**Upholstered trundle bed: product brief**

**Who and why**
- For families with a teenager's or guest room that must sometimes sleep an extra person.
- A full-size padded bed with a twin bed stored beneath it. The lower bed rolls out and also serves as a free-standing bed.
- Middle of the market: cost matters, but the bed must not feel flimsy.

**Must fit**
- Upper mattress: 1,370 x 1,900 x 200 mm.
- Lower mattress: 965 x 1,905 mm, up to 200 mm thick, stored in place.
- Both are foam; their supplier allows no unsupported gap over 85 mm.

**Room**
- Closed footprint: at most 1,600 x 2,350 mm.
- One long side stands against a wall. Beside the other, 1.2 m of floor is free; at the foot, none.
- Upper mattress surface: at most 700 mm above the floor.
- Headboard: at least 350 mm above that mattress, at most 1,200 mm overall.
- Heated bedroom, hard floor. Outer faces wipe clean; nothing projects at shin height.

**Loads and use**
- Upper bed: two sleepers of 110 kg, or one person of 136 kg sitting on the edge or kneeling anywhere.
- Lower bed: one person of 90 kg, also standing.
- Leaning back on the headboard: 300 N at its top.
- Rolling out the lower bed with its mattress: at most 50 N.

**Delivery**
- Home assembly with common hand tools.
- No packed piece over 2,200 x 700 mm.
- Mass without mattresses: at most 75 kg.

**Making**
- 3,000 beds a year.
- We are a furniture maker with woodworking, panel machining, finishing and upholstery. Suppliers cover metalwork, plastics, glass, textiles and hardware.

The designer's answer:

**Stacking two beds under 700 mm**

The height budget comes first. The lower bed needs wheels, a deck and a 200 mm mattress, and the upper bed's side must clear all of it. Rolling out at the foot would need nearly 2 m of floor that the room doesn't have, so the lower bed comes out sideways. It must travel about a metre to stand clear.

Drawer runners would have to carry a sleeper a metre out and would tie the lower bed to the upper. I put it on the floor instead, on castors 69 mm high. Ledges and slats, 25 mm each, bring its deck to 119 mm. A 200 mm mattress then reaches 319 mm. I set the underside of the upper side rail at 345 mm, which leaves 26 mm. The upper slats' top is at 430 mm and the upper mattress surface at 630 mm.

**A long side with no middle leg**

The trundle's opening rules out a leg under the right rail, so that rail spans the full 1,980 mm between the end boards. It can't grow downwards either. The 136 kg sitter loads it with 1,340 N. The core is solid pine, 22 x 106 mm, with a 40 x 36 mm pine ledge glued and screwed inside. Together they have a second moment of area of about 2.6 million mm⁴. With a modulus of 10,000 MPa, PL³/48EI gives 8 mm of sag. The bending stress is 1,340 x 1,980 / 4 x 60 / 2.63 million, or 15 MPa. The gap over the trundle's front is 25 mm, or 23.5 mm at its raised seams, so the loaded rail stays off it. The same gap lets fingers reach the padded top edge, and no handle is needed.

The slats are the next problem. From ledge to ledge they would span 1,302 mm. With half the kneeling person, 670 N, on one 85 x 25 mm slat, it would sag 28 mm. Making all twelve 34 mm thick would bring that down to 11 mm, but add about 6 kg. The twin trundle is narrower than the full bed, though, and leaves a strip free on the wall side. There I stand a 44 x 60 mm bearer on three legs, 330 mm off the middle. It cuts the longer clear span to 959 mm for the same 11 mm of sag, and weighs about 4 kg with its legs. The slat's stress is 670 x 959 / 4 / 8,854 mm³ = 18 MPa.

Twelve slats at 160 mm pitch leave gaps of 75 mm on both decks. The trundle's slats have the same section and span 805 mm. A 90 kg person standing on one gives 890 x 805 / 4 / 8,854 = 20 MPa.

**Corners that take a push**

Leaning on the headboard racks the frame lengthwise. If the head legs alone grip the floor, each head corner sees 300 N x 1,070 mm / 2 = 161 N m. The feet grip too and take a share through the rails, but leaning back is a held load, so I design the brackets for the full 161 N m: 4 mm S355 steel, 94 mm high, with six screws into the rail and two M8 bolts 70 mm apart into the footboard or the headboard's leg. At 3 mm the stress at the bracket's slot would be about 349 MPa against a yield of 355; at 4 mm it is 349 x (3/4)² = 196 MPa. The inside bend radius is two thicknesses, 8 mm. At this volume a blanking and bending die suits them, followed by zinc plating. The bolts pull on pronged tee nuts on the far side of the wood, so tightening clamps the timber. At 161 N m the upper nut sees about 2,300 N, and its flange alone would press on the pine at about 9 MPa, where pine crushes across the grain from about 4. So a round steel plate, 36 mm across and 3 mm thick, lies under each nut and brings this down to 2.8 MPa. Slots in it let the prongs through to the wood.

A one-piece headboard with legs would be 1,070 mm tall and break the packing limit. I make the panel 600 mm tall and bolt on two pine legs, which lie in pockets behind it. Their M6 nuts bear on the face sheet, so that sheet is 12 mm plywood. The footboard's face carries no bolts, since its rail nuts and their plates sit on the pine stiles in 38 mm clearance holes. There 9 mm MDF is enough. Two moulded polypropylene feet carry the footboard, each with one bolt and two locating pegs.

**Rolling straight and stopping softly**

Swivelling castors would let a box nearly 2 m long slew in its opening. Eight fixed castors, four under each ledge, all point across the bed. The front has 12 mm of play at each end, and the end panels' leading corners are rounded to 12 mm to help them in.

The front should close flush with the rail, so it can't be the stop. Instead the trundle's back meets two rubber buffers on posts under the bearer's ends. The posts alone would swing, so a flat pine stopper ties each one to the bed's corner on the wall side.

The trundle is a box of 18 mm plywood with steel angles in its corners, 975 x 1,914 mm inside. Its ends and back are oak-faced and varnished, as they show when it stands free.

**Soft faces on plain timber**

The end boards are pine frames under a face sheet. The framing is planed, sawn to length and drilled in jigs. Sheet parts and rail cores are routed, with 6 mm eased edges where foam folds over them. The foam is 6 mm sheet, die-cut, with long pads in halves to fit the die. On the headboard, 12 mm blocks under eighteen squares and ten cords between them give the tufted face. White faux leather wipes clean. It is stretched over the foam, mostly turned in 22 mm, and stapled at no more than 50 mm pitch. Breather holes in the end boards' face sheets let air out, and non-woven cloth covers most of the cut edges behind. On the headboard it is a coated cloth instead, which wipes clean and is pierced so that the breather holes still let air out. The legs are varnished, as a strip of their pine stays bare at the back.

Castors and their cups, buffers, webbing, twine, nuts, bolts, screws and staples are bought.

**Putting it together**

The factory delivers padded panels, rails with ledges and brackets fitted, and slats joined by tapes. At home the buyer bolts on the legs and feet, and bolts the rails to the headboard. The bearer goes in with its posts and stoppers, then the footboard, then the slats. On the trundle the angles go on the loose end panels first, because in the finished box the ledges block the lowest screws. Front, ends and back are joined, the box is turned over for its castors, and the deck goes in last. Then it rolls under.

**Check against the brief**

*Fit.* The upper mattress, 1,370 x 1,900 mm, has at least 1,374 mm between the rail brackets and 1,937 mm between the footboard's bolt heads and the headboard's squares: met. The lower one, 965 x 1,905 mm, has 973 x 1,914 mm and 26 mm overhead at full thickness: met. At the corner angles it has 969 x 1,908 mm, because their screws are countersunk, flush with the 3 mm steel: met. Raised heads would leave only 961 x 1,900 mm and squeeze a mattress with square corners by about 5 mm. The widest slat gap is 75 mm, and drying in a heated bedroom adds about 1 mm, against 85 mm allowed: met.

*Room.* The closed footprint is 1,442 x 2,095 mm over seams and bolt ends, within 1,600 x 2,350 mm: met. Rolled clear, the trundle reaches 1,032 mm from the bed's side, where 1,200 mm is free: met. The mattress surface is at 630 mm, under the 700 mm limit: met. The headboard is 1,072 mm high at its seams, about 440 mm above the mattress, for limits of 1,200 and 350 mm: met. Only 1.5 mm seams stand out on the long side: met. The outer faces wipe clean, also behind the headboard, where the cloth is coated and the legs' bare strips of pine are varnished: met.

*Loads.* Slats and rails see a calculated 15 to 20 MPa, which leaves little margin in knotty pine, so I use selected wood, and the complete beds are still to be load-tested. Two 110 kg sleepers, spread over twelve slats, put about 180 N on each, so the kneeling case covers them. A person sitting over a corner castor puts an estimated 68 kg on a 75 kg rating, which is close, and only if its neighbours share the load. On an uneven floor it can take nearly all of the 90 kg, so stronger castors must be chosen, with soft treads, as hard nylon can mark a hard floor. The headboard push is also to be tested, and is the weakest point. At the full 161 N m I estimate 196 MPa at the bracket's slot against a yield of 355, and 2.8 MPa on the pine under the upper nut's plate. These corners, the castors and their cups hold up the release until they are tested.

*Rolling.* At about 42 kg with mattress and a rolling resistance of 0.05, the pull is 42 x 9.81 x 0.05 = 21 N: to be tested.

*Delivery.* With the slat decks rolled up, the longest packed piece is 1,980 mm and the widest 602 mm, within 2,200 x 700 mm: met. Assembly needs hexagon keys and a screwdriver: met. Mass is missed: I estimate 92 kg against 75. The wide slats and the bearer account for much of it, and I keep them for stiffness and mattress support. Shedding 17 kg has no cheap cure, so I ask the buyer: is 92 kg in several packages acceptable?

*Cost.* Not costed: parts, labour and tooling must be priced for 3,000 beds a year before release.

Two other weaknesses remain. The castors have no brakes, so the lower bed can roll when it stands free. Its front ends 40 mm above the floor and would keep a foot off any brake pedal, so four rubber castor cups are to come in the box, one for each wheel under the front; they aren't in the model yet. Their hold on a hard floor is still to be tested. The feet are 46 mm wide under a sill with 38 mm of flat underside, so their long walls carry little and the ribs, boss and end walls do the work. Their pressure on the pine sill has yet to be worked out, and the long walls must move inwards if it would crush.

design.py (build123d, millimetres) builds the pieces and their assembly, and ends with product, the parts list, where each made piece names the folder of its shop programs. Its other words: bodies: what moves as one, the first standing still; joins: how the copies of a body hold; joints: a tree, each at 0 in the pose drawn; flexible: thin and springy; stops: copies that meet at the end of a range; order: each copy with the way it comes from, and how far; show: about six seconds of the product at work; comes_out: pulls right out; prop: only held or worked on; carries: the load of its use; yearly: how many are made in a year; spec: the ratings, loads, sizes and flows of such a product. Part 1 of 2:

FILE: design.py
"""Upholstered full-size bed with a twin trundle that rolls out of its right side."""
import math

from build123d import *


# Bed
WIDTH, OPENING = 1440, 1980  # over the end boards; between footboard and legs
POST_X = 670  # centre line of feet, stiles, legs, rail bolts and the stoppers' screws
FOOT_H, FOOTBOARD_H, RAIL_H = 45, 420, 120
HEAD_TOP, HEAD_H = 1070, 600
RAIL_TOP = FOOT_H + FOOTBOARD_H
RAIL_Z, FOOTBOARD_Z, HEAD_Z = RAIL_TOP - RAIL_H / 2, RAIL_TOP - FOOTBOARD_H / 2, HEAD_TOP - HEAD_H / 2

# Upholstery. A panel lies with x along it, y up and z out of its show face; its wood's back is z = 0.
SKIN, FOAM, CLOTH = 1, 6, 0.5  # faux leather, foam, backing cloth
EASE, ARRIS = 6, 3  # radii on boards and on framing timber
PADDING = SKIN + FOAM
EDGE_R, BACK_R = EASE + PADDING, ARRIS + SKIN
WRAP, CLOTH_IN = 22, 8  # the cover's turn-in; the backing's margin
STAPLE_IN, STAPLE_BITE, STAPLE_PITCH, TACK_PITCH = 14, 0.3, 50, 150  # in a cover; in a backing's free edge
WELT_W, WELT_H, WELT_SLOPE, WELT_PITCH = 6.5, 1.5, 28, 7  # the two ridges of a top-stitched seam, without the allowances that fill them
FOOTBOARD_FIELDS, FRONT_FIELDS = 4, 5
COLUMNS, ROWS, SQUARE_W, SQUARE_H, CREASE = 6, 3, 235, 190, 2
DOME = [(0, 0, 6), (6, 7, 12), (10, 17, 20), (12, 36, 26)]  # rise, set-in and corner radius of a square's contours
SQUARE_T, SQUARE_IN, SQUARE_R = 12, 25, 24  # the foam block under a square
CORD_D, CORD_HOLE, CORD_TAIL, CORD_STAPLE = 1.5, 6, 60, 45  # tufting twine

# Frames of the end boards
FRAME_D, BATTEN_W, SILL_W, STILE_W = 44, 32, 44, 86
FOOT_FACE_T, HEAD_FACE_T, RIB_X = 9, 12, 205
VENT_D, VENT_PITCH = 10, 410  # breather holes
LEG_W, POCKET_H = 100, 200  # a leg, and its pocket behind the headboard
LEG_L, POCKET_X = HEAD_TOP - HEAD_H + POCKET_H, POST_X - LEG_W / 2
LEG_BOLTS = [(-15, LEG_L - 35), (15, LEG_L - 35), (0, LEG_L - 160)]  # across the leg, above the floor
FOOTBOARD_T, HEAD_T = FRAME_D + FOOT_FACE_T, FRAME_D + HEAD_FACE_T
TOP_BATTEN_L, HEAD_SILL_L, FOOT_SILL_L = 2 * POST_X - STILE_W, 2 * (POCKET_X - SKIN), WIDTH - 2 * EDGE_R
FOOT_STILE_L, HEAD_STILE_L = FOOTBOARD_H - PADDING - SILL_W - SKIN, HEAD_H - PADDING - POCKET_H - SKIN
FOOT_RIB_L, HEAD_RIB_L = FOOT_STILE_L - BATTEN_W, HEAD_H - 2 * (PADDING + BATTEN_W)
FOOT_STILE_Y = (FOOTBOARD_H - FOOT_STILE_L) / 2 - PADDING
BATTEN_PATTERN, UPRIGHT_PATTERN = (4, 380), (2, 240)  # count and pitch of a member's screws

# Feet
FOOT_TOP, FOOT_SOLE, FOOT_R, FOOT_EDGE = (55, 46), (46, 38), 5, 2.5
FOOT_WALL, FOOT_RIB, FOOT_SEAT, FOOT_WELL, FOOT_DRAFT = 3, 2, 19, 16, 1
PEG_D, PEG_H, PEG_X, PEG_HOLE = 9.5, 8, 16, 10.5

# Rails, brackets and slats
RAIL_L, RAIL_T = OPENING - 2 * SKIN, 22  # the core
RAIL_X = WIDTH / 2 - PADDING - RAIL_T
BRACKET_A, BRACKET_B, BRACKET_H, BRACKET_T, BRACKET_Z = 90, 50, 94, 4, 395  # for 161 N m of racking at a corner
BRACKET_SCREWS = [(x, y) for x in (28, 53, 78) for y in (-26, 26)]
BOLT_Y, SLOT_L, BRACKET_R = 35, 12, 5
BEND = 2  # radius inside the bend of brackets and angles, in thicknesses
LEDGE_L, LEDGE_W, LEDGE_H, LEDGE_TOP = OPENING - 2 * (BRACKET_A + SKIN), 40, 36, 405  # glued on, it stiffens the rail
SLAT_W, SLAT_T, SLAT_GAP, SLAT_SCREW_IN = 85, 25, 10, 18  # both decks; the gap clears the brackets' screw heads
SLATS, SLAT_PITCH, SLAT_L = 12, 160, 2 * (RAIL_X - SLAT_GAP)  # gaps of 75, for a foam mattress
DECK_L = (SLATS - 1) * SLAT_PITCH + SLAT_W
TAPE_W, TAPE_T, TAPE_X = 25, 1, 200

# Trundle
FRONT_L, FRONT_H, FRONT_Z, PANEL_T = 1956, 280, 180, 18
BOX_W, BOX_L, BOX_H, BOX_Z = 975, 1914, 140, 130  # inside, for a twin mattress of 965 x 1905
END_GAP, LEAD_IN = 2, 12  # room for the front's turn-in and staples; radius of the corners that enter first
END_L, SHUT_X = BOX_W + PANEL_T - END_GAP, WIDTH / 2 - PADDING - PANEL_T
DRAWN_OUT = 470
TRAVEL = 1030  # until it is clear of the bed
ANGLE_A, ANGLE_H, ANGLE_T, ANGLE_SCREW_X, ANGLE_PITCH = 35, 120, 3, 22, 48  # the screws lie flush, clear of the mattress
LOW_SLAT_L, LOW_LEDGE_L = BOX_W - 2 * SLAT_GAP, BOX_L - 2 * (ANGLE_A + SKIN)  # the ledges are of the slats' section
CASTORS, CASTOR_PITCH, CASTOR_X = 4, 560, 439  # under each ledge

# Bearer under the upper slats, on legs behind the trundle. The trundle shuts against a post at each of its ends, which a stopper ties to the bed's corner.
BEARER_W, BEARER_H, BEARER_SCREW_Y = 44, 60, 12.5  # legs and posts are of the same section
BEARER_LEGS, BEARER_LEG_PITCH, STOP_POST_L = 3, 640, 245
BUFFER_D, BUFFER_TIP, BUFFER_H = 30, 25.2, 10
STOP_W, STOP_T, STOP_Z, STOP_SCREW_Y, STOP_PAST = 70, 25, 155, 15, 25
BEARER_X = SHUT_X - BOX_W - PANEL_T - BUFFER_H - BEARER_W / 2
BEARER_L, BEARER_LEG_L = OPENING - 2 * STOP_T, LEDGE_TOP - BEARER_H
STOP_L = POST_X + STOP_PAST + BEARER_X + BEARER_W / 2

# Bought parts and their holes
CASTOR_D, CASTOR_W, CASTOR_H, CASTOR_RIM, CASTOR_ROUND = 50, 18, 69, 37, 0.22  # wheel and height
CASTOR_L, CASTOR_B, CASTOR_T, CASTOR_HUB, CASTOR_AXLE = 60, 60, 2, 22, 6  # plate and fork
CASTOR_HX, CASTOR_HY, CASTOR_HOLE, CASTOR_SLOT, CASTOR_TURN, CASTOR_SCREWS = 43, 43, 6.4, 7, 45, 39  # slots, and the screws in them
LOW_LEDGE_TOP, AXLE_Z = CASTOR_H + SLAT_T, CASTOR_D / 2 - CASTOR_H
CLEAR, SINK, PILOT = 4.5, 8, 2.8  # 4 mm wood screws
CLEAR_5, SINK_5, PILOT_5 = 5.5, 10, 3.4  # 5 mm screws
BRACKET_CLEAR, PILOT_6 = 6, 4  # 5.5 mm screws
END_PILOT_DEPTH, BACK_PILOT_DEPTH, SLAT_PILOT_DEPTH, DEEP_PILOT_DEPTH, STOP_PILOT_DEPTH, LEG_PILOT_DEPTH = 14, 15.5, 21, 28, 36, 40
M6_CLEAR, M8_CLEAR = 7, 9
M6_NUT_HOLE, M6_NUT_ROOM, M6_NUT_ROOM_DEPTH, M8_NUT_HOLE, M8_NUT_ROOM = 8, 20, 8, 10, 38  # a tee nut's barrel, and room for its flange or plate
NUT_PLATE_D, NUT_PLATE_T, PRONG_SLOT_L, PRONG_SLOT_W = 36, 3, 24, 4  # under an M8 tee nut, for 2,300 N on pine
WASHER_T, SPRING_T = 1.6, {6: 1.6, 8: 2}
MATTRESS, LOW_MATTRESS = (1370, 1900, 200), (965, 1905, 190)  # full and twin
MATTRESS_Y, MATTRESS_CORNER, MATTRESS_EDGE = -20, 60, 25
ON_Z, UNDER_Z = (Align.CENTER, Align.CENTER, Align.MIN), (Align.CENTER, Align.CENTER, Align.MAX)
SIDES = (-1, 1)


def row(count, pitch):
    return [(k - (count - 1) / 2) * pitch for k in range(count)]


def corners(length, height, inset=0, y=0):
    """A rectangle, clockwise from the lower left."""
    return [(sx * (length / 2 - inset), y + sy * (height / 2 - inset)) for sx, sy in ((-1, -1), (-1, 1), (1, 1), (1, -1))]


def headboard_corners(inset):
    """The headboard's back, less the pockets of its legs."""
    x, y, pocket_x, pocket_y = WIDTH / 2 - inset, HEAD_H / 2 - inset, POCKET_X - inset, POCKET_H - HEAD_H / 2 + inset
    left = [(-pocket_x, -y), (-pocket_x, pocket_y), (-x, pocket_y), (-x, y)]
    return left + [(-px, py) for px, py in left[::-1]]


def footboard_window(inset):
    """The cover's turn-in reaches across the stiles."""
    return corners(TOP_BATTEN_L + 2 * WRAP, FOOTBOARD_H, inset)


def footboard_corners(inset):
    return corners(WIDTH - 2 * FOAM, FOOTBOARD_H, inset)


def above_ledge(length, top, ledge_top, inset=0):
    """The backing of a long panel; heights from the panel's middle."""
    low, high = ledge_top + SKIN, top - CLOTH_IN
    return corners(length, high - low, inset, (low + high) / 2)


RAIL_CLOTH, FRONT_CLOTH = (LEDGE_L, RAIL_H / 2, LEDGE_TOP - RAIL_Z), (LOW_LEDGE_L, FRONT_H / 2, LOW_LEDGE_TOP - FRONT_Z)

# Frame members: their places behind the face board, and their screws
BATTEN_SCREWS, UPRIGHT_SCREWS = ([(x, 0) for x in row(*pattern)] for pattern in (BATTEN_PATTERN, UPRIGHT_PATTERN))
UPRIGHT = Rot(0, 0, 90)
FOOT_TOP_AT, HEAD_TOP_AT = (Pos(0, h / 2 - PADDING - BATTEN_W / 2) for h in (FOOTBOARD_H, HEAD_H))
FOOT_SILL_AT, HEAD_SILL_AT = Pos(0, SKIN + (SILL_W - FOOTBOARD_H) / 2), Pos(0, PADDING + (BATTEN_W - HEAD_H) / 2)
FOOT_STILES_AT = [Pos(s * POST_X, FOOT_STILE_Y) * UPRIGHT for s in SIDES]
FOOT_RIBS_AT = [Pos(s * RIB_X, FOOT_STILE_Y - BATTEN_W / 2) * UPRIGHT for s in SIDES]
HEAD_STILES_AT = [Pos(s * POST_X, (HEAD_H - HEAD_STILE_L) / 2 - PADDING) * UPRIGHT for s in SIDES]
HEAD_RIBS_AT = [Pos(s * x, 0) * UPRIGHT for s in SIDES for x in (RIB_X, (HEAD_SILL_L - BATTEN_W) / 2)]


def face_screws(battens, uprights):
    members = (battens, BATTEN_SCREWS), (uprights, UPRIGHT_SCREWS)
    return [tuple((at * Pos(*p)).position)[:2] for places, screws in members for at in places for p in screws]


FOOT_FACE_SCREWS = face_screws([FOOT_TOP_AT, FOOT_SILL_AT], FOOT_STILES_AT + FOOT_RIBS_AT)
HEAD_FACE_SCREWS = face_screws([HEAD_TOP_AT, HEAD_SILL_AT], HEAD_STILES_AT + HEAD_RIBS_AT)
VENTS = [(x, 0) for x in row(3, VENT_PITCH)]
HEAD_NUTS = [(s * POST_X + x, z - HEAD_Z) for s in SIDES for x, z in LEG_BOLTS]
SQUARES = [(x, y) for x in row(COLUMNS, SQUARE_W) for y in row(ROWS, SQUARE_H)]
TUFTS = [(x, y) for x in row(COLUMNS - 1, SQUARE_W) for y in row(ROWS - 1, SQUARE_H)]

# Holes along a leg from its middle, and along a footboard stile from its middle
RAIL_BOLT_ZS, STOP_SCREW_ZS = [BRACKET_Z + s * BOLT_Y for s in SIDES], [STOP_Z + s * STOP_SCREW_Y for s in SIDES]
LEG_NUTS, LEG_STOPS = ([(z - LEG_L / 2, 0) for z in zs] for zs in (RAIL_BOLT_ZS, STOP_SCREW_ZS))
STILE_NUTS, STILE_STOPS = ([(z - FOOTBOARD_Z - FOOT_STILE_Y, 0) for z in zs] for zs in (RAIL_BOLT_ZS, STOP_SCREW_ZS))
FOOT_NUTS, FOOT_STOPS = ([(s * POST_X, z - FOOTBOARD_Z) for s in SIDES for z in zs] for zs in (RAIL_BOLT_ZS, STOP_SCREW_ZS))
LEG_HOLES = [(z - LEG_L / 2, x) for x, z in LEG_BOLTS]
SILL_BOLTS = [(s * POST_X, FRAME_D / 2) for s in SIDES]
SILL_PEGS = [(x + s * PEG_X, z) for x, z in SILL_BOLTS for s in SIDES]

# Holes in the long panels, from their middles
SLAT_YS, LEDGE_SCREW_YS, CASTOR_YS = row(SLATS, SLAT_PITCH), row(SLATS // 2, 2 * SLAT_PITCH), row(CASTORS, CASTOR_PITCH)
RAIL_LEDGE_SCREWS = [(x, LEDGE_TOP - LEDGE_H / 2 - RAIL_Z) for x in LEDGE_SCREW_YS]
RAIL_BRACKET_SCREWS = [(s * (OPENING / 2 - x), BRACKET_Z + y - RAIL_Z) for s in SIDES for x, y in BRACKET_SCREWS]
FRONT_LEDGE_SCREWS, BACK_LEDGE_SCREWS = ([(x, LOW_LEDGE_TOP - SLAT_T / 2 - z) for x in LEDGE_SCREW_YS] for z in (FRONT_Z, BOX_Z))
ANGLE_SCREWS = [(ANGLE_SCREW_X, y) for y in row(3, ANGLE_PITCH)]
FRONT_ANGLE_SCREWS, BACK_ANGLE_SCREWS = ([(s * (BOX_L / 2 - x), BOX_Z + y - z) for s in SIDES for x, y in ANGLE_SCREWS] for z in (FRONT_Z, BOX_Z))
END_SCREWS = [((PANEL_T + END_GAP) / 2 + s * (BOX_W / 2 - x), y) for s in SIDES for x, y in ANGLE_SCREWS]

# Holes in the ledges, slats, bearer and stoppers
CASTOR_HOLES = [(x, y) for x in row(2, CASTOR_SCREWS) for y in row(2, CASTOR_SCREWS)]
CASTOR_PILOTS = [(at + x, CASTOR_X - (BOX_W - SLAT_W) / 2 + y) for at in CASTOR_YS for x, y in CASTOR_HOLES]
LEDGE_FIXING, LOW_LEDGE_FIXING = ([(x, h / 2) for x in LEDGE_SCREW_YS] for h in (LEDGE_H, SLAT_T))
LEDGE_PILOTS, LOW_LEDGE_PILOTS = ([(x, w / 2 - SLAT_GAP - SLAT_SCREW_IN) for x in SLAT_YS] for w in (LEDGE_W, SLAT_W))
SLAT_HOLES, LOW_SLAT_HOLES = ([(s * (length / 2 - SLAT_SCREW_IN), 0) for s in SIDES] for length in (SLAT_L, LOW_SLAT_L))
SLAT_HOLES.append((BEARER_X, 0))
BEARER_LEG_YS, STOP_POST_YS, BEARER_PILOTS = row(BEARER_LEGS, BEARER_LEG_PITCH), row(2, BEARER_L - BEARER_H), [(x, 0) for x in SLAT_YS]
BEARER_HOLES = [(x + s * BEARER_SCREW_Y, 0) for x in BEARER_LEG_YS + STOP_POST_YS for s in SIDES]
BEARER_LEG_PILOTS = [(s * BEARER_SCREW_Y, BEARER_W / 2) for s in SIDES]
STOP_POST_PILOTS = [(z - BEARER_LEG_L + STOP_POST_L / 2, BEARER_W / 2) for z in STOP_SCREW_ZS]
STOP_CORNER_HOLES, STOP_POST_HOLES = ([(x, s * STOP_SCREW_Y) for s in SIDES] for x in (STOP_PAST - STOP_L / 2, (STOP_L - BEARER_W) / 2))


def top(z):
    return Plane.XY.offset(z)


UNDERSIDE = Plane(origin=(0, 0, 0), x_dir=(1, 0, 0), z_dir=(0, 0, -1))


def edge_face(y):
    """The face at y that looks toward -y; its points are (x, z)."""
    return Plane.XZ.offset(-y)


def drill(face, points, d, depth, sink=None):
    """Holes into a face of the part that is being built."""
    with Locations(face), Locations(*points):
        Cylinder(d / 2, depth, align=UNDER_Z, mode=Mode.SUBTRACT)
        if sink:
            Cone(0, sink / 2, sink / 2, align=UNDER_Z, mode=Mode.SUBTRACT)


def timber(length, width, depth, radius=ARRIS):
    """Planed wood with eased edges, along x, lying on z = 0."""
    with BuildPart() as wood:
        Box(length, width, depth, align=ON_Z)
        fillet(wood.edges().filter_by(Axis.X), radius)
    return wood.part


def board(length, height, thickness, eased=False):
    with BuildPart() as sheet:
        Box(length, height, thickness, align=ON_Z)
        if eased:
            fillet(sheet.edges().group_by(Axis.Z)[-1], EASE)
    return sheet.part


# ---- Frames

def member(length, width, screws):
    with BuildPart() as batten:
        add(timber(length, width, FRAME_D))
        drill(top(FRAME_D), screws, PILOT, DEEP_PILOT_DEPTH)
    return batten.part


def make_top_batten():
    return member(TOP_BATTEN_L, BATTEN_W, BATTEN_SCREWS)


def make_headboard_sill():
    return member(HEAD_SILL_L, BATTEN_W, BATTEN_SCREWS)


def make_headboard_rib():
    return member(HEAD_RIB_L, BATTEN_W, UPRIGHT_SCREWS)


def make_headboard_stile():
    return member(HEAD_STILE_L, STILE_W, UPRIGHT_SCREWS)


def make_footboard_rib():
    return member(FOOT_RIB_L, BATTEN_W, UPRIGHT_SCREWS)


def make_footboard_stile():
    with BuildPart() as stile:
        add(member(FOOT_STILE_L, STILE_W, UPRIGHT_SCREWS))
        drill(top(FRAME_D), STILE_NUTS, M8_NUT_HOLE, FRAME_D)
        drill(UNDERSIDE, STILE_STOPS, PILOT_5, STOP_PILOT_DEPTH)
        drill(Plane.ZY.offset(FOOT_STILE_L / 2), [(FRAME_D / 2, 0)], M6_NUT_ROOM, M6_NUT_ROOM_DEPTH)  # over the foot's nut
    return stile.part


def make_footboard_sill():
    with BuildPart() as sill:
        add(member(FOOT_SILL_L, SILL_W, BATTEN_SCREWS))
        drill(edge_face(-SILL_W / 2), SILL_BOLTS, M6_NUT_HOLE, SILL_W)
        drill(edge_face(-SILL_W / 2), SILL_PEGS, PEG_HOLE, PEG_H)
    return sill.part


def make_footboard_face():
    with BuildPart() as face:
        add(board(WIDTH - 2 * PADDING, FOOTBOARD_H - 2 * PADDING, FOOT_FACE_T, eased=True))
        drill(top(FOOT_FACE_T), FOOT_FACE_SCREWS, CLEAR, FOOT_FACE_T, SINK)
        drill(top(FOOT_FACE_T), VENTS, VENT_D, FOOT_FACE_T)
        drill(top(FOOT_FACE_T), FOOT_NUTS, M8_NUT_ROOM, FOOT_FACE_T)
    return face.part


def make_headboard_face():
    with BuildPart() as face:
        add(board(WIDTH - 2 * PADDING, HEAD_H - 2 * PADDING, HEAD_FACE_T, eased=True))
        drill(top(HEAD_FACE_T), HEAD_FACE_SCREWS, CLEAR, HEAD_FACE_T, SINK)
        drill(top(HEAD_FACE_T), HEAD_NUTS, M6_NUT_HOLE, HEAD_FACE_T)
        drill(top(HEAD_FACE_T), TUFTS, CORD_HOLE, HEAD_FACE_T)
        drill(top(HEAD_FACE_T), VENTS, VENT_D, HEAD_FACE_T)
    return face.part


def make_headboard_leg():
    with BuildPart() as leg:
        add(timber(LEG_L, LEG_W - 2 * SKIN, FRAME_D))
        drill(UNDERSIDE, LEG_NUTS, M8_NUT_HOLE, FRAME_D)
        drill(top(FRAME_D), LEG_HOLES, M6_CLEAR, FRAME_D)
        drill(top(FRAME_D), LEG_STOPS, PILOT_5, STOP_PILOT_DEPTH)
    return leg.part


def make_rail_core():
    with BuildPart() as core:
        Box(RAIL_L, RAIL_H - 2 * PADDING, RAIL_T, align=ON_Z)
        fillet(core.edges().group_by(Axis.Z)[-1].filter_by(Axis.X), EASE)
        drill(top(RAIL_T), RAIL_LEDGE_SCREWS, PILOT, RAIL_T)
        drill(top(RAIL_T), RAIL_BRACKET_SCREWS, PILOT_6, RAIL_T)
    return core.part


def make_front_core():
    with BuildPart() as core:
        add(board(FRONT_L - 2 * PADDING, FRONT_H - 2 * PADDING, PANEL_T, eased=True))
        drill(top(PANEL_T), FRONT_LEDGE_SCREWS, PILOT_5, PANEL_T)
        drill(top(PANEL_T), FRONT_ANGLE_SCREWS, PILOT, PANEL_T)
    return core.part


def make_trundle_back():
    with BuildPart() as back:
        add(board(BOX_L, BOX_H, PANEL_T))
        drill(top(PANEL_T), BACK_LEDGE_SCREWS, PILOT_5, BACK_PILOT_DEPTH)
        drill(top(PANEL_T), BACK_ANGLE_SCREWS, PILOT, BACK_PILOT_DEPTH)
    return back.part


def make_trundle_end():
    with BuildPart() as end:
        add(board(END_L, BOX_H, PANEL_T))
        fillet(end.edges().filter_by(Axis.Y).group_by(Axis.Z)[-1].sort_by(Axis.X)[0], LEAD_IN)
        drill(UNDERSIDE, END_SCREWS, PILOT, END_PILOT_DEPTH)
    return end.part

# ---- Decks

def make_rail_ledge():
    """Its +y face lies on the rail; the slats lie on top."""
    with BuildPart() as strip:
        Box(LEDGE_L, LEDGE_W, LEDGE_H, align=ON_Z)
        drill(edge_face(-LEDGE_W / 2), LEDGE_FIXING, CLEAR, LEDGE_W, SINK)
        drill(top(LEDGE_H), LEDGE_PILOTS, PILOT, SLAT_PILOT_DEPTH)
    return strip.part

def make_trundle_ledge():
    """Its +y face lies on the panel; the slats lie on top, and the castors stand under it."""
    with BuildPart() as strip:
        Box(LOW_LEDGE_L, SLAT_W, SLAT_T, align=ON_Z)
        drill(edge_face(-SLAT_W / 2), LOW_LEDGE_FIXING, CLEAR_5, SLAT_W, SINK_5)
        drill(top(SLAT_T), LOW_LEDGE_PILOTS, PILOT, SLAT_PILOT_DEPTH)
        drill(top(SLAT_PILOT_DEPTH), CASTOR_PILOTS, PILOT_6, SLAT_PILOT_DEPTH)
    return strip.part


def make_slat(length=SLAT_L, holes=SLAT_HOLES):
    with BuildPart() as slat:
        add(timber(length, SLAT_W, SLAT_T))
        drill(top(SLAT_T), holes, CLEAR, SLAT_T, SINK)
    return slat.part


def make_trundle_slat():
    return make_slat(LOW_SLAT_L, LOW_SLAT_HOLES)


def make_bearer():
    with BuildPart() as beam:
        add(timber(BEARER_L, BEARER_W, BEARER_H))
        drill(top(BEARER_H), BEARER_HOLES, CLEAR_5, BEARER_H, SINK_5)
        drill(top(BEARER_H), BEARER_PILOTS, PILOT, SLAT_PILOT_DEPTH)
    return beam.part


def make_bearer_leg(length=BEARER_LEG_L):
    with BuildPart() as leg:
        add(timber(length, BEARER_H, BEARER_W))
        drill(Plane.YZ.offset(length / 2), BEARER_LEG_PILOTS, PILOT_5, LEG_PILOT_DEPTH)
    return leg.part


def make_stop_post():
    with BuildPart() as post:
        add(make_bearer_leg(STOP_POST_L))
        drill(edge_face(-BEARER_H / 2), STOP_POST_PILOTS, PILOT_5, STOP_PILOT_DEPTH)
    return post.part


def make_stopper():
    with BuildPart() as stay:
        add(timber(STOP_L, STOP_W, STOP_T))
        drill(top(STOP_T), STOP_CORNER_HOLES, CLEAR_5, STOP_T, SINK_5)
        drill(UNDERSIDE, STOP_POST_HOLES, CLEAR_5, STOP_T, SINK_5)
    return stay.part


# ---- Upholstery

def cushion(length, height, wood, inset, seams, domes=False):
    """A covered panel's outer shape, made smaller all round by inset."""
    front = wood + PADDING - inset
    with BuildPart() as shape:
        with Locations((0, 0, front)):
            Box(length - 2 * inset, height - 2 * inset, front + SKIN - inset, align=UNDER_Z)
        fillet(shape.edges().filter_by(Axis.Z) + shape.edges().group_by(Axis.Z)[-1], EDGE_R - inset)
        fillet(shape.edges().group_by(Axis.Z)[0], BACK_R - inset)
        with BuildPart(mode=Mode.PRIVATE) as welt:  # runs over the top and fades just above the bottom edge
            with BuildSketch(Plane.YZ) as section:
                with Locations((2 * WELT_H, front + WELT_H)):
                    Rectangle(height - 2 * (WELT_H + inset), front - ARRIS - inset, align=(Align.CENTER, Align.MAX))
                fillet(section.vertices().group_by(Axis.Y)[-1], EDGE_R + WELT_H - inset)
                fillet(section.vertices().group_by(Axis.Y)[0], BACK_R - inset)
            extrude(amount=WELT_W / 2, both=True, taper=WELT_SLOPE)
        with Locations(*[(x + dx, 0) for x in seams for dx in row(2, WELT_PITCH)]):
            add(welt.part)
        if domes:
            with BuildPart(mode=Mode.PRIVATE) as dome:
                for rise, set_in, radius in DOME:
                    with BuildSketch(top(front + rise)):
                        RectangleRounded(*square_size(set_in), radius)
                loft()
            with Locations(*SQUARES):
                add(dome.part)
    return shape.part


def footboard_shape(inset):
    return cushion(WIDTH, FOOTBOARD_H, FOOTBOARD_T, inset, seams=row(FOOTBOARD_FIELDS - 1, WIDTH / FOOTBOARD_FIELDS))


def headboard_shape(inset):
    with BuildPart() as shape:
        add(cushion(WIDTH, HEAD_H, HEAD_T, inset, seams=row(COLUMNS - 1, SQUARE_W), domes=True))
        add(leg_pockets(inset), mode=Mode.SUBTRACT)
        fillet(shape.edges(Select.NEW), 2 * SKIN - inset)
    return shape.part


def front_shape(inset):
    return cushion(FRONT_L, FRONT_H, PANEL_T, inset, seams=row(FRONT_FIELDS - 1, FRONT_L / FRONT_FIELDS))


def cover(shape, window):
    """PU-coated cloth, stretched over the pad and turned in on the back, up to the window."""
    outside, inside = shape(0), shape(SKIN)
    with BuildPart() as skin:
        add(outside)
        add(inside, mode=Mode.SUBTRACT)
        with BuildSketch():
            Polygon(*window, align=None)
        extrude(amount=2 * SKIN, both=True, mode=Mode.SUBTRACT)
    return skin.part


def leg_pockets(inset):
    """The room for the legs behind the headboard, made larger all round by inset."""
    with BuildPart() as pockets:
        with Locations(*[(s * (POCKET_X + LEG_W), -HEAD_H / 2) for s in SIDES]):
            Box(2 * (LEG_W + inset), 2 * (POCKET_H + inset), 2 * (FRAME_D - SKIN + inset))
    return pockets.part


def make_footboard_cover():
    with BuildPart() as skin:
        add(cover(footboard_shape, footboard_window(WRAP)))
        drill(edge_face(-FOOTBOARD_H / 2), SILL_BOLTS + SILL_PEGS, PEG_HOLE + SKIN, 2 * SKIN)
        drill(top(0), FOOT_NUTS + FOOT_STOPS, M8_CLEAR, SKIN)
    return skin.part


def make_headboard_cover():
    """It is turned into the pockets too, where the legs clamp it."""
    with BuildPart() as skin:
        add(cover(headboard_shape, headboard_corners(WRAP)))
        drill(top(FRAME_D), HEAD_NUTS, M8_CLEAR, SKIN)
    return skin.part


def make_front_cover():
    return cover(front_shape, corners(FRONT_L, FRONT_H, WRAP))


def sleeve(length, height, depth, radius):
    """Cloth folded round a long board: over its face and edges, and turned in on the back."""
    with BuildPart() as skin:
        for inset, mode in ((0, Mode.ADD), (SKIN, Mode.SUBTRACT)):
            with BuildSketch(Plane.YZ) as section:
                with Locations((0, depth / 2 - SKIN)):
                    Rectangle(height - 2 * inset, depth - 2 * inset)
                fillet(section.vertices().group_by(Axis.Y)[-1], radius - inset)
                fillet(section.vertices().group_by(Axis.Y)[0], BACK_R - inset)
            extrude(amount=length / 2, both=True, mode=mode)
        Box(length, height - 2 * WRAP, 4 * SKIN, mode=Mode.SUBTRACT)
    return skin.part


def make_rail_cover():
    with BuildPart() as skin:
        add(sleeve(RAIL_L, RAIL_H, RAIL_T + PADDING + SKIN, EDGE_R))
        with Locations(*[(s * RAIL_L / 2, -RAIL_H / 2) for s in SIDES]):  # the brackets lie on bare wood
            Box(2 * BRACKET_A, RAIL_H, 2 * ARRIS, mode=Mode.SUBTRACT)
    return skin.part


def make_leg_cover():
    with BuildPart() as skin:
        add(sleeve(LEG_L, LEG_W, FRAME_D + 2 * SKIN, BACK_R))
        drill(top(FRAME_D + SKIN), LEG_NUTS + LEG_HOLES, M8_CLEAR, SKIN)
        drill(top(FRAME_D + SKIN), LEG_STOPS, CLEAR_5, SKIN)
    return skin.part


def wrapped_foam(length, height, wood, ends=True):
    """Sheet foam on the right half of a board's face, with flaps folded over its eased edges."""
    flat_l, flat_h = length - 2 * EDGE_R if ends else length, height - 2 * EDGE_R
    with BuildPart() as foam:
        for plane, across, run in [(Plane.YZ, height, flat_l), (Plane.XZ, length, flat_h)][:1 + ends]:
            with BuildSketch(plane) as section:
                for inset, mode in ((SKIN, Mode.ADD), (PADDING, Mode.SUBTRACT)):
                    RectangleRounded(across - 2 * inset, 2 * (wood + PADDING - inset), EDGE_R - inset, mode=mode)
                split(bisect_by=Plane.XZ.offset(-ARRIS), keep=Keep.BOTTOM)
            extrude(amount=run / 2, both=True)
        split(bisect_by=Plane.YZ)  # the halves fit a cutting die
    return foam.part


def make_footboard_pad():
    with BuildPart() as foam:
        add(wrapped_foam(WIDTH, FOOTBOARD_H, FOOTBOARD_T))
        with Locations((0, -FOOTBOARD_H / 2)):  # the sill reaches down to the feet
            Box(WIDTH, 2 * EDGE_R, FRAME_D, align=ON_Z, mode=Mode.SUBTRACT)
    return foam.part


def make_footboard_left_pad():
    return mirror(make_footboard_pad(), Plane.YZ)


def make_front_pad():
    return wrapped_foam(FRONT_L, FRONT_H, PANEL_T)


def make_rail_pad():
    return wrapped_foam(RAIL_L, RAIL_H, RAIL_T, ends=False)


def make_headboard_pad():
    with BuildPart() as foam:
        add(wrapped_foam(WIDTH, HEAD_H, HEAD_T))
        add(leg_pockets(SKIN), mode=Mode.SUBTRACT)
    return foam.part


def make_headboard_left_pad():
    return mirror(make_headboard_pad(), Plane.YZ)


def square_size(set_in):
    return SQUARE_W - 2 * (WELT_PITCH + set_in), SQUARE_H - CREASE - 2 * set_in


def make_headboard_square():
    """A foam block on the pad. The cover is drawn down all round it by its seams."""
    with BuildPart() as foam:
        with BuildSketch():
            RectangleRounded(*square_size(SQUARE_IN), SQUARE_R)
        extrude(amount=SQUARE_T)
    return foam.part


def backing(outline, holes=()):
    """Cloth over the cover's edges."""
    with BuildPart() as cloth:
        with BuildSketch():
            Polygon(*outline[::-1], align=None)
        extrude(amount=CLOTH)
        if holes:
            drill(top(CLOTH), holes, M8_CLEAR, CLOTH)
    return cloth.part


def make_footboard_backing():
    return backing(footboard_corners(CLOTH_IN), FOOT_NUTS + FOOT_STOPS)


def make_headboard_backing():
    return backing(headboard_corners(CLOTH_IN), VENTS)


def make_rail_backing():
    return backing(above_ledge(*RAIL_CLOTH))


def make_front_backing():
    return backing(above_ledge(*FRONT_CLOTH))


# ---- Brackets and feet

def angle(a, b, height, t):
    """Bent strip: flange a lies on z = 0 along +x, flange b on x = 0 along +z."""
    with BuildPart() as strip:
        with BuildSketch(Plane.XZ) as section:
            Polygon((0, 0), (a, 0), (a, t), (t, t), (t, b), (0, b), align=None)
            fillet(section.vertices().sort_by_distance((t, t, 0))[0], BEND * t)
            fillet(section.vertices().sort_by_distance((0, 0, 0))[0], (BEND + 1) * t)
        extrude(amount=height / 2, both=True)
        fillet(strip.edges().filter_by(Axis.Z).group_by(Axis.X)[-1] + strip.edges().filter_by(Axis.X).group_by(Axis.Z)[-1], BRACKET_R)
    return strip.part


def make_rail_bracket():
    with BuildPart() as bracket:
        add(angle(BRACKET_A, BRACKET_B, BRACKET_H, BRACKET_T))
        drill(top(BRACKET_T), BRACKET_SCREWS, BRACKET_CLEAR, BRACKET_T)
        with BuildSketch(Plane.YZ), Locations(*[(s * BOLT_Y, RAIL_X - POST_X) for s in SIDES]):
            SlotOverall(SLOT_L, M8_CLEAR, rotation=90)
        extrude(amount=BRACKET_T, mode=Mode.SUBTRACT)
    return bracket.part


def make_corner_angle():
    with BuildPart() as corner:
        add(angle(ANGLE_A, ANGLE_A, ANGLE_H, ANGLE_T))
        drill(top(ANGLE_T), ANGLE_SCREWS, CLEAR, ANGLE_T, SINK)
        drill(Plane.YZ.offset(ANGLE_T), [(y, x) for x, y in ANGLE_SCREWS], CLEAR, ANGLE_T, SINK)
    return corner.part


def make_nut_plate():
    """It spreads an M8 tee nut's pull; the nut's prongs reach through its slots into the wood."""
    with BuildPart() as plate:
        Cylinder(NUT_PLATE_D / 2, NUT_PLATE_T, align=ON_Z)
        Hole(M8_NUT_HOLE / 2)
        Box(PRONG_SLOT_L, PRONG_SLOT_W, 3 * NUT_PLATE_T, mode=Mode.SUBTRACT)
        Box(PRONG_SLOT_W, PRONG_SLOT_L, 3 * NUT_PLATE_T, mode=Mode.SUBTRACT)
    return plate.part


def foot_taper(inset=0):
    with BuildPart() as taper:
        for z in (inset, FOOT_H):
            with BuildSketch(top(z)):
                RectangleRounded(*(a + (b - a) * z / FOOT_H - 2 * inset for a, b in zip(FOOT_SOLE, FOOT_TOP)), FOOT_R - inset)
        loft()
        fillet(taper.edges().group_by(Axis.Z)[0], FOOT_EDGE - inset / 2)
    return taper.part


def foot_well():
    """The well for the bolt's head, open to the floor."""
    with BuildPart() as well:
        with BuildSketch(top(FOOT_SEAT)):
            Circle(FOOT_WELL / 2)
        extrude(amount=-FOOT_SEAT, taper=-FOOT_DRAFT)
    return well.part


def make_foot():
    with BuildPart() as foot:
        with BuildSketch(top(FOOT_H)):  # crossed ribs
            Rectangle(2 * FOOT_TOP[0], FOOT_RIB)
        extrude(amount=-FOOT_H, taper=-FOOT_DRAFT / 2)
        add(foot.part.rotate(Axis.Z, 90))
        add(foot_taper(), mode=Mode.INTERSECT)
        add(foot_taper() - foot_taper(FOOT_WALL))
        for d, z in ((FOOT_WELL + 2 * FOOT_WALL, FOOT_SEAT + FOOT_WALL), (M6_CLEAR + 2 * FOOT_RIB, FOOT_H)):  # boss
            with BuildSketch(top(z)):
                Circle(d / 2)
            extrude(amount=-z, taper=-FOOT_DRAFT)
        with BuildSketch(top(FOOT_H + PEG_H)), Locations(*[(s * PEG_X, 0) for s in SIDES]):  # pegs
            Rectangle(PEG_D, FOOT_RIB)
            Rectangle(FOOT_RIB, PEG_D)
        extrude(amount=FOOT_WALL / 2 - FOOT_H - PEG_H, taper=-FOOT_DRAFT / 2)
        add(foot_well(), mode=Mode.SUBTRACT)
        with Locations((0, 0, FOOT_SEAT)):
            Cone(M6_CLEAR / 2, M6_CLEAR / 2 + 0.25, FOOT_H - FOOT_SEAT, align=ON_Z, mode=Mode.SUBTRACT)
    return foot.part


# ---- Bought parts

def make_wood_screw(d, length):
    with BuildPart() as screw:
        with BuildSketch(Plane.XZ):
            Polygon((0, 0), (0, -length), (d / 2, 1.2 * d - length), (d / 2, -d / 2), (d, 0), align=None)
        revolve(axis=Axis.Z)
        Box(d, d / 4, d / 2, mode=Mode.SUBTRACT)
        Box(d / 4, d, d / 2, mode=Mode.SUBTRACT)
    return screw.part


def make_pan_screw(d, length):
    head, high = 1.9 * d, 0.83 * d
    with BuildPart() as screw:
        with BuildSketch(Plane.XZ):
            Polygon((0, high), (0, -length), (0.5, -length), (d / 2, 0.8 * d - length), (d / 2, 0), (head / 2, 0), (head / 2, high / 2), (head / 3, high), align=None)
        revolve(axis=Axis.Z)
        with Locations((0, 0, high)):
            Box(d, d / 4, high, mode=Mode.SUBTRACT)
            Box(d / 4, d, high, mode=Mode.SUBTRACT)
    return screw.part


def make_connector_bolt(d, length):
    shank, head, high, key, socket, thread = {6: (5.3, 14.5, 2, 4, 2.6, 30), 8: (7.1, 19, 3.3, 5, 3.1, 48)}[d]
    with BuildPart() as bolt:
        Cylinder(head / 2, high, align=ON_Z)
        chamfer(bolt.edges().sort_by(Axis.Z)[-1], high * 0.45, high * 0.8)
        Cylinder(shank / 2, length - 1, align=UNDER_Z)
        with Locations((0, 0, -length)):
            Cylinder(d / 2, thread, align=ON_Z)
        chamfer(bolt.edges().sort_by(Axis.Z)[0], d / 10)
        with BuildSketch(top(high)):
            RegularPolygon(key / 2, 6, major_radius=False)
        extrude(amount=-socket, mode=Mode.SUBTRACT)
    return bolt.part


def make_washer(bore, outside, t=WASHER_T):
    with BuildPart() as washer:
        Cylinder(outside / 2, t, align=ON_Z)
        Hole(bore / 2)
    return washer.part


def make_spring_washer(d):
    """Pressed flat, as it lies under a tight bolt."""
    outside, wide = {6: (11.8, 2.5), 8: (14.8, 3)}[d]
    with BuildPart() as washer:
        add(make_washer(outside - 2 * wide, outside, SPRING_T[d]))
        with Locations(Location((outside / 2, 0, SPRING_T[d] / 2), (30, 0, 0))):  # the split
            Box(outside / 2, 0.12 * wide + 0.1, 4 * SPRING_T[d], mode=Mode.SUBTRACT)
    return washer.part


def make_tee_nut(d):  # its four prongs, which cut their own way into the wood, are left off
    high, r, t, barrel, prong_l, prong_w = {6: (12, 9.5, 1.3, 7.7, 6, 4), 8: (15, 11, 1.5, 9.8, 7, 4.5)}[d]
    with BuildPart() as nut:
        with BuildSketch():
            Circle(r)
            with PolarLocations(0, 4):  # where the prongs were cut out of the flange
                Polygon((r - prong_w, 0), (r + 1.5, 0), (r, prong_l), align=None, mode=Mode.SUBTRACT)
        extrude(amount=t)
        with Locations((0, 0, t)):
            Cylinder(barrel / 2, high, align=UNDER_Z)
        Hole(d / 2)
    return nut.part


def make_tufting_cord():
    """Sewn to a crossing of the seams, drawn through pad and face board, and stapled to the board's back at z = 0."""
    with BuildPart() as cord:
        with BuildLine(Plane.XZ):
            FilletPolyline((0, HEAD_FACE_T + FOAM), (0, -CORD_D / 2), (CORD_TAIL, -CORD_D / 2), radius=CORD_D)
        with BuildSketch(top(HEAD_FACE_T + FOAM)):
            Circle(CORD_D / 2)
        sweep()
    return cord.part


def make_tape():
    return board(DECK_L, TAPE_W, TAPE_T)


def make_buffer():
    with BuildPart() as buffer:
        Cone(BUFFER_TIP / 2, BUFFER_D / 2, BUFFER_H, align=UNDER_Z)
    return buffer.part


def make_staple(crown=12.8, leg=10, t=0.65, wide=0.95):
    with BuildPart() as staple:
        with Locations((0, 0, t)):
            Box(crown, wide, leg, align=UNDER_Z)
        Box(crown - 2 * t, wide, leg, align=UNDER_Z, mode=Mode.SUBTRACT)
    return staple.part

def make_castor_bracket():
    z = CASTOR_D / 2 - CASTOR_H
    with BuildPart() as bracket:
        with Locations((0, 0, -CASTOR_T / 2)):
            Box(CASTOR_L, CASTOR_B, CASTOR_T)
        fillet(bracket.edges().filter_by(Axis.Z), CASTOR_L * 0.08)
        with BuildSketch():
            for s, t in [(-1, -1), (-1, 1), (1, -1), (1, 1)]:
                with Locations((s * CASTOR_HX / 2, t * CASTOR_HY / 2)):
                    RectangleRounded(CASTOR_HOLE + CASTOR_SLOT, CASTOR_HOLE, CASTOR_HOLE * 0.499, rotation=s * t * CASTOR_TURN)
        extrude(amount=-CASTOR_T, mode=Mode.SUBTRACT)
        for s in (-1, 1):  # the legs taper from the plate to the axle
            with BuildSketch(Plane.XZ.offset(s * (CASTOR_HUB + CASTOR_T) / 2)):
                with Locations((0, -CASTOR_T / 2)):
                    Rectangle(CASTOR_L * 0.56, CASTOR_T)
                with Locations((0, z)):
                    Circle(CASTOR_AXLE * 1.3)
                make_hull()
            extrude(amount=CASTOR_T / 2, both=True)
            with BuildSketch(Plane.XZ.offset(s * (CASTOR_HUB / 2 + CASTOR_T + CASTOR_AXLE * 0.3))):  # bolt head and nut
                with Locations((0, z)):
                    RegularPolygon(CASTOR_AXLE * 0.8, 6, major_radius=False)
            extrude(amount=CASTOR_AXLE * 0.3, both=True)
        with Locations(Location((0, 0, z), (90, 0, 0))):
            Cylinder(CASTOR_AXLE / 2, CASTOR_HUB + 2 * CASTOR_T)
    return bracket.part


def make_castor_wheel():
    with BuildPart() as wheel:
        with Locations(Location((0, 0, CASTOR_D / 2 - CASTOR_H), (90, 0, 0))):
            Cylinder(CASTOR_D / 2, CASTOR_W)
            fillet(wheel.edges().filter_by(GeomType.CIRCLE), CASTOR_W * CASTOR_ROUND)
            Cylinder(CASTOR_RIM / 2, CASTOR_W, mode=Mode.SUBTRACT)
            Cylinder(CASTOR_RIM / 2, CASTOR_W * 0.4)  # the wheel's web, set in from the tread
            Cylinder(CASTOR_AXLE * 1.15, CASTOR_HUB - 0.4)
            Cylinder(CASTOR_AXLE / 2 + 0.1, CASTOR_HUB, mode=Mode.SUBTRACT)
    return wheel.part


def make_mattress(width, length, thickness):
    with BuildPart() as mattress:
        with BuildSketch():
            RectangleRounded(width, length, MATTRESS_CORNER)
        extrude(amount=thickness)
        fillet(mattress.edges().filter_by(Axis.Z, reverse=True), MATTRESS_EDGE)
    return mattress.part


# ---- Places

def facing(origin, x_dir, z_dir):
    return Location(Plane(origin, x_dir, z_dir))


def on(places, points, z=0, turn=Rot(0, 0, 0)):
    return [at * Pos(x, y, z) * turn for at in places for x, y in points]

X, Y, UP, FLIP = Vector(1, 0, 0), Vector(0, 1, 0), Vector(0, 0, 1), Rot(180, 0, 0)
HALF_TURNS = [Rot(0, 0, 0), Rot(0, 0, 180)]
footboard = facing((0, -OPENING / 2 - CLOTH - SKIN, FOOTBOARD_Z), X, -Y)
headboard = facing((0, OPENING / 2 + FRAME_D - SKIN, HEAD_Z), X, -Y)
legs = [facing((s * POST_X, OPENING / 2 + FRAME_D + SKIN, LEG_L / 2), UP, -Y) for s in SIDES]
feet = [Pos(s * POST_X, footboard.position.Y - FRAME_D / 2) for s in SIDES]
rails = [turn * facing((RAIL_X, 0, RAIL_Z), Y, X) for turn in HALF_TURNS]
rail_ledges = [turn * facing((RAIL_X - LEDGE_W / 2, 0, LEDGE_TOP - LEDGE_H), -Y, UP) for turn in HALF_TURNS]
brackets = [rail * Pos(0, BRACKET_Z - RAIL_Z) * turn * Pos(-OPENING / 2, 0) * FLIP for rail in rails for turn in HALF_TURNS]
slats = [Pos(0, y, LEDGE_TOP) for y in SLAT_YS]
bearer = Pos(BEARER_X, 0, BEARER_LEG_L) * UPRIGHT
bearer_legs, stop_posts = ([Pos(BEARER_X, y) * HALF_TURNS[y < 0] * facing((-BEARER_W / 2, 0, BEARER_LEG_L - length / 2), UP, X) for y in ys]
                           for length, ys in ((BEARER_LEG_L, BEARER_LEG_YS), (STOP_POST_L, STOP_POST_YS)))
buffers = [facing((BEARER_X + BEARER_W / 2, y, STOP_Z), Y, -X) for y in STOP_POST_YS]
stoppers = [facing((BEARER_X + (BEARER_W - STOP_L) / 2, s * OPENING / 2, STOP_Z), X, -s * Y) for s in SIDES]
cords = [headboard * Pos(x, y, FRAME_D) * HALF_TURNS[x < 0] for x, y in TUFTS]

FRONT_X = SHUT_X + DRAWN_OUT
trundle = Pos(FRONT_X - BOX_W / 2, 0)
front = facing((FRONT_X, 0, FRONT_Z), Y, X)
back = facing((FRONT_X - BOX_W - PANEL_T, 0, BOX_Z), Y, X)
ends = [facing((FRONT_X - END_GAP - END_L / 2, s * BOX_L / 2, BOX_Z), X, s * Y) for s in SIDES]
angles = [trundle * facing((a * BOX_W / 2, b * BOX_L / 2, BOX_Z), -a * X, -b * Y) for a in (1, -1) for b in SIDES]
low_ledges = [trundle * turn * facing(((BOX_W - SLAT_W) / 2, 0, CASTOR_H), -Y, UP) for turn in HALF_TURNS]
low_slats = [trundle * Pos(0, y, LOW_LEDGE_TOP) for y in SLAT_YS]
castors = on([trundle], [(s * CASTOR_X, y) for y in CASTOR_YS for s in SIDES], CASTOR_H)
board_nuts = on(feet, [(0, 0)], FOOT_H + SKIN + SILL_W) + on([headboard], HEAD_NUTS, HEAD_T)
nut_plates = on([footboard], FOOT_NUTS, FRAME_D) + on(legs, LEG_NUTS, 0, FLIP)
rail_nuts = [at * Pos(0, 0, NUT_PLATE_T) for at in nut_plates]
foot_seats, leg_seats = on(feet, [(0, 0)], FOOT_SEAT, FLIP), on(legs, LEG_HOLES, 0, FLIP)
rail_seats = [facing((a * POST_X, b * (OPENING / 2 - BRACKET_T), z), X, -b * Y) for b in SIDES for a in SIDES for z in RAIL_BOLT_ZS]
TAPES = [(s * TAPE_X, 0) for s in SIDES]


def edges_of(outline):
    return list(zip(outline, outline[1:] + outline[:1]))


def staples(panel, lines, under=SKIN + CLOTH, pitch=STAPLE_PITCH):
    """Staples spread evenly along lines on a panel's back, through what lies under them."""
    places = []
    for a, b in lines:
        start, run = Vector(*a, STAPLE_BITE - under), Vector(b) - Vector(a)
        count = math.ceil(run.length / pitch)
        places += [panel * facing(start + run * (k + 0.5) / count, run, -UP) for k in range(count)]
    return places


def long_panel_staples(panel, cloth, height, bare):
    """The top row holds backing and cover, tacks hold the backing's other edges, and the bottom row and the bare lines hold the cover alone."""
    left, upper, right, lower = edges_of(above_ledge(*cloth, STAPLE_IN - CLOTH_IN))
    bottom = [(s * cloth[0] / 2, STAPLE_IN - height / 2) for s in SIDES]
    return staples(panel, [upper]) + staples(panel, [left, right, lower], pitch=TACK_PITCH) + staples(panel, [bottom, *bare], SKIN)


RAIL_ENDS = [[(s * x / 2, RAIL_H / 2 - STAPLE_IN) for x in (LEDGE_L, RAIL_L)] for s in SIDES]
FRONT_ENDS = edges_of(corners(FRONT_L, FRONT_H, STAPLE_IN))[::2]
HEAD_RIM = [(a, b) for a, b in edges_of(headboard_corners(STAPLE_IN)) if math.dist(a, b) > LEG_W]
staple_sets = {
    "footboard": staples(footboard, edges_of(footboard_corners(STAPLE_IN))),
    "cords": on(cords, [(CORD_STAPLE, 0)], STAPLE_BITE - CORD_D, UPRIGHT * FLIP),
    "headboard": staples(headboard, HEAD_RIM),
    "front": long_panel_staples(front, FRONT_CLOTH, FRONT_H, FRONT_ENDS),
    **{f"rail {k}": long_panel_staples(at, RAIL_CLOTH, RAIL_H, RAIL_ENDS) for k, at in enumerate(rails, 1)},
    **{f"leg {k}": staples(at, edges_of(corners(LEG_L, LEG_W, STAPLE_IN))[1::2], SKIN) for k, at in enumerate(legs, 1)},
    "deck": on(slats, TAPES, STAPLE_BITE - TAPE_T, FLIP),
    "low deck": on(low_slats, TAPES, STAPLE_BITE - TAPE_T, FLIP),
}

if __name__ == "__main__":
    top_batten, foot_stile, foot_rib, head_stile, head_rib = make_top_batten(), make_footboard_stile(), make_footboard_rib(), make_headboard_stile(), make_headboard_rib()
    leg, leg_cover, foot, stopper, stop_post = make_headboard_leg(), make_leg_cover(), make_foot(), make_stopper(), make_stop_post()
    rail_core, rail_pad, rail_cover, rail_backing = make_rail_core(), make_rail_pad(), make_rail_cover(), make_rail_backing()
    rail_ledge, bracket, slat, tape, bearer_leg, buffer = make_rail_ledge(), make_rail_bracket(), make_slat(), make_tape(), make_bearer_leg(), make_buffer()
    square, cord, front_pad, end, corner = make_headboard_square(), make_tufting_cord(), make_front_pad(), make_trundle_end(), make_corner_angle()
    low_ledge, low_slat, fork, wheel = make_trundle_ledge(), make_trundle_slat(), make_castor_bracket(), make_castor_wheel()
    frame_screw, slat_screw, ledge_screw = (make_wood_screw(4, length) for length in (35, 45, 55))
    stopper_screw, long_screw = make_wood_screw(5, 60), make_wood_screw(5, 100)
    angle_screw, bracket_screw = make_wood_screw(4, 16), make_pan_screw(5.5, 22)
    washer_m6, washer_m8, wide_washer, spring_m6, spring_m8 = make_washer(6.4, 12), make_washer(8.4, 16), make_washer(6.4, 18), make_spring_washer(6), make_spring_washer(8)
    leg_bolt, foot_bolt, rail_bolt = make_connector_bolt(6, 60), make_connector_bolt(6, 80), make_connector_bolt(8, 60)
    nut_m6, nut_m8, nut_plate, staple = make_tee_nut(6), make_tee_nut(8), make_nut_plate(), make_staple()
    BEHIND, ON_WASHER = Pos(0, 0, -SKIN - CLOTH), Pos(0, 0, WASHER_T)
    assembly = Compound(children=[
        footboard * Pos(0, 0, FRAME_D) * make_footboard_face(),  # Footboard face-1
        *[at * top_batten for at in (footboard * FOOT_TOP_AT, headboard * HEAD_TOP_AT)],  # Top batten
        footboard * FOOT_SILL_AT * make_footboard_sill(),  # Footboard sill-1
        *[footboard * at * foot_stile for at in FOOT_STILES_AT],  # Footboard stile
        *[footboard * at * foot_rib for at in FOOT_RIBS_AT],  # Footboard rib
        footboard * make_footboard_pad(),  # Footboard pad-1
        footboard * make_footboard_left_pad(),  # Footboard left pad-1
        footboard * make_footboard_cover(),  # Footboard cover-1
        footboard * BEHIND * make_footboard_backing(),  # Footboard backing-1
        *[at * foot for at in feet],  # Foot
        headboard * Pos(0, 0, FRAME_D) * make_headboard_face(),  # Headboard face-1
        headboard * HEAD_SILL_AT * make_headboard_sill(),  # Headboard sill-1
        *[headboard * at * head_stile for at in HEAD_STILES_AT],  # Headboard stile
        *[headboard * at * head_rib for at in HEAD_RIBS_AT],  # Headboard rib
        headboard * make_headboard_pad(),  # Headboard pad-1
        headboard * make_headboard_left_pad(),  # Headboard left pad-1
        *[at * square for at in on([headboard], SQUARES, HEAD_T + FOAM)],  # Headboard square
        *[at * cord for at in cords],  # Tufting cord
        headboard * make_headboard_cover(),  # Headboard cover-1
        headboard * BEHIND * make_headboard_backing(),  # Headboard backing-1
        *[at * leg for at in legs],  # Headboard leg
        *[at * leg_cover for at in legs],  # Leg cover
        *[at * rail_core for at in rails],  # Rail core
        *[at * turn * rail_pad for at in rails for turn in HALF_TURNS],  # Rail pad
        *[at * rail_cover for at in rails],  # Rail cover
        *[at * BEHIND * rail_backing for at in rails],  # Rail backing
        *[at * rail_ledge for at in rail_ledges],  # Rail ledge
        *[at * bracket for at in brackets],  # Rail bracket
        *[at * slat for at in slats],  # Slat
        *[at * tape for at in on([Pos()], TAPES, LEDGE_TOP - TAPE_T, UPRIGHT)],  # Slat tape
        bearer * make_bearer(),  # Bearer-1
        *[at * bearer_leg for at in bearer_legs],  # Bearer leg
        *[at * stop_post for at in stop_posts],  # Stop post
        *[at * stopper for at in stoppers],  # Stopper
        *[at * buffer for at in buffers],  # Buffer
        front * make_front_core(),  # Front core-1
        *[front * turn * front_pad for turn in HALF_TURNS],  # Front pad
        front * make_front_cover(),  # Front cover-1
        front * BEHIND * make_front_backing(),  # Front backing-1
        back * make_trundle_back(),  # Trundle back-1
        *[at * end for at in ends],  # Trundle end
        *[at * corner for at in angles],  # Corner angle
        *[at * low_ledge for at in low_ledges],  # Trundle ledge
        *[at * low_slat for at in low_slats],  # Trundle slat
        *[at * tape for at in on([trundle], TAPES, LOW_LEDGE_TOP - TAPE_T, UPRIGHT)],  # Trundle tape
        *[at * fork for at in castors],  # Castor fork
        *[at * wheel for at in castors],  # Castor wheel
        *[at * nut_m6 for at in board_nuts],  # Tee nut M6
        *[at * nut_m8 for at in rail_nuts],  # Tee nut M8
        *[at * nut_plate for at in nut_plates],  # Nut plate
        *[at * washer_m6 for at in foot_seats],  # Washer M6
        *[at * wide_washer for at in leg_seats],  # Leg washer
        *[at * washer_m8 for at in rail_seats],  # Washer M8
        *[at * ON_WASHER * spring_m6 for at in leg_seats + foot_seats],  # Spring washer M6
        *[at * ON_WASHER * spring_m8 for at in rail_seats],  # Spring washer M8
        *[at * Pos(0, 0, WASHER_T + SPRING_T[6]) * foot_bolt for at in foot_seats],  # Foot bolt
        *[at * Pos(0, 0, WASHER_T + SPRING_T[6]) * leg_bolt for at in leg_seats],  # Leg bolt
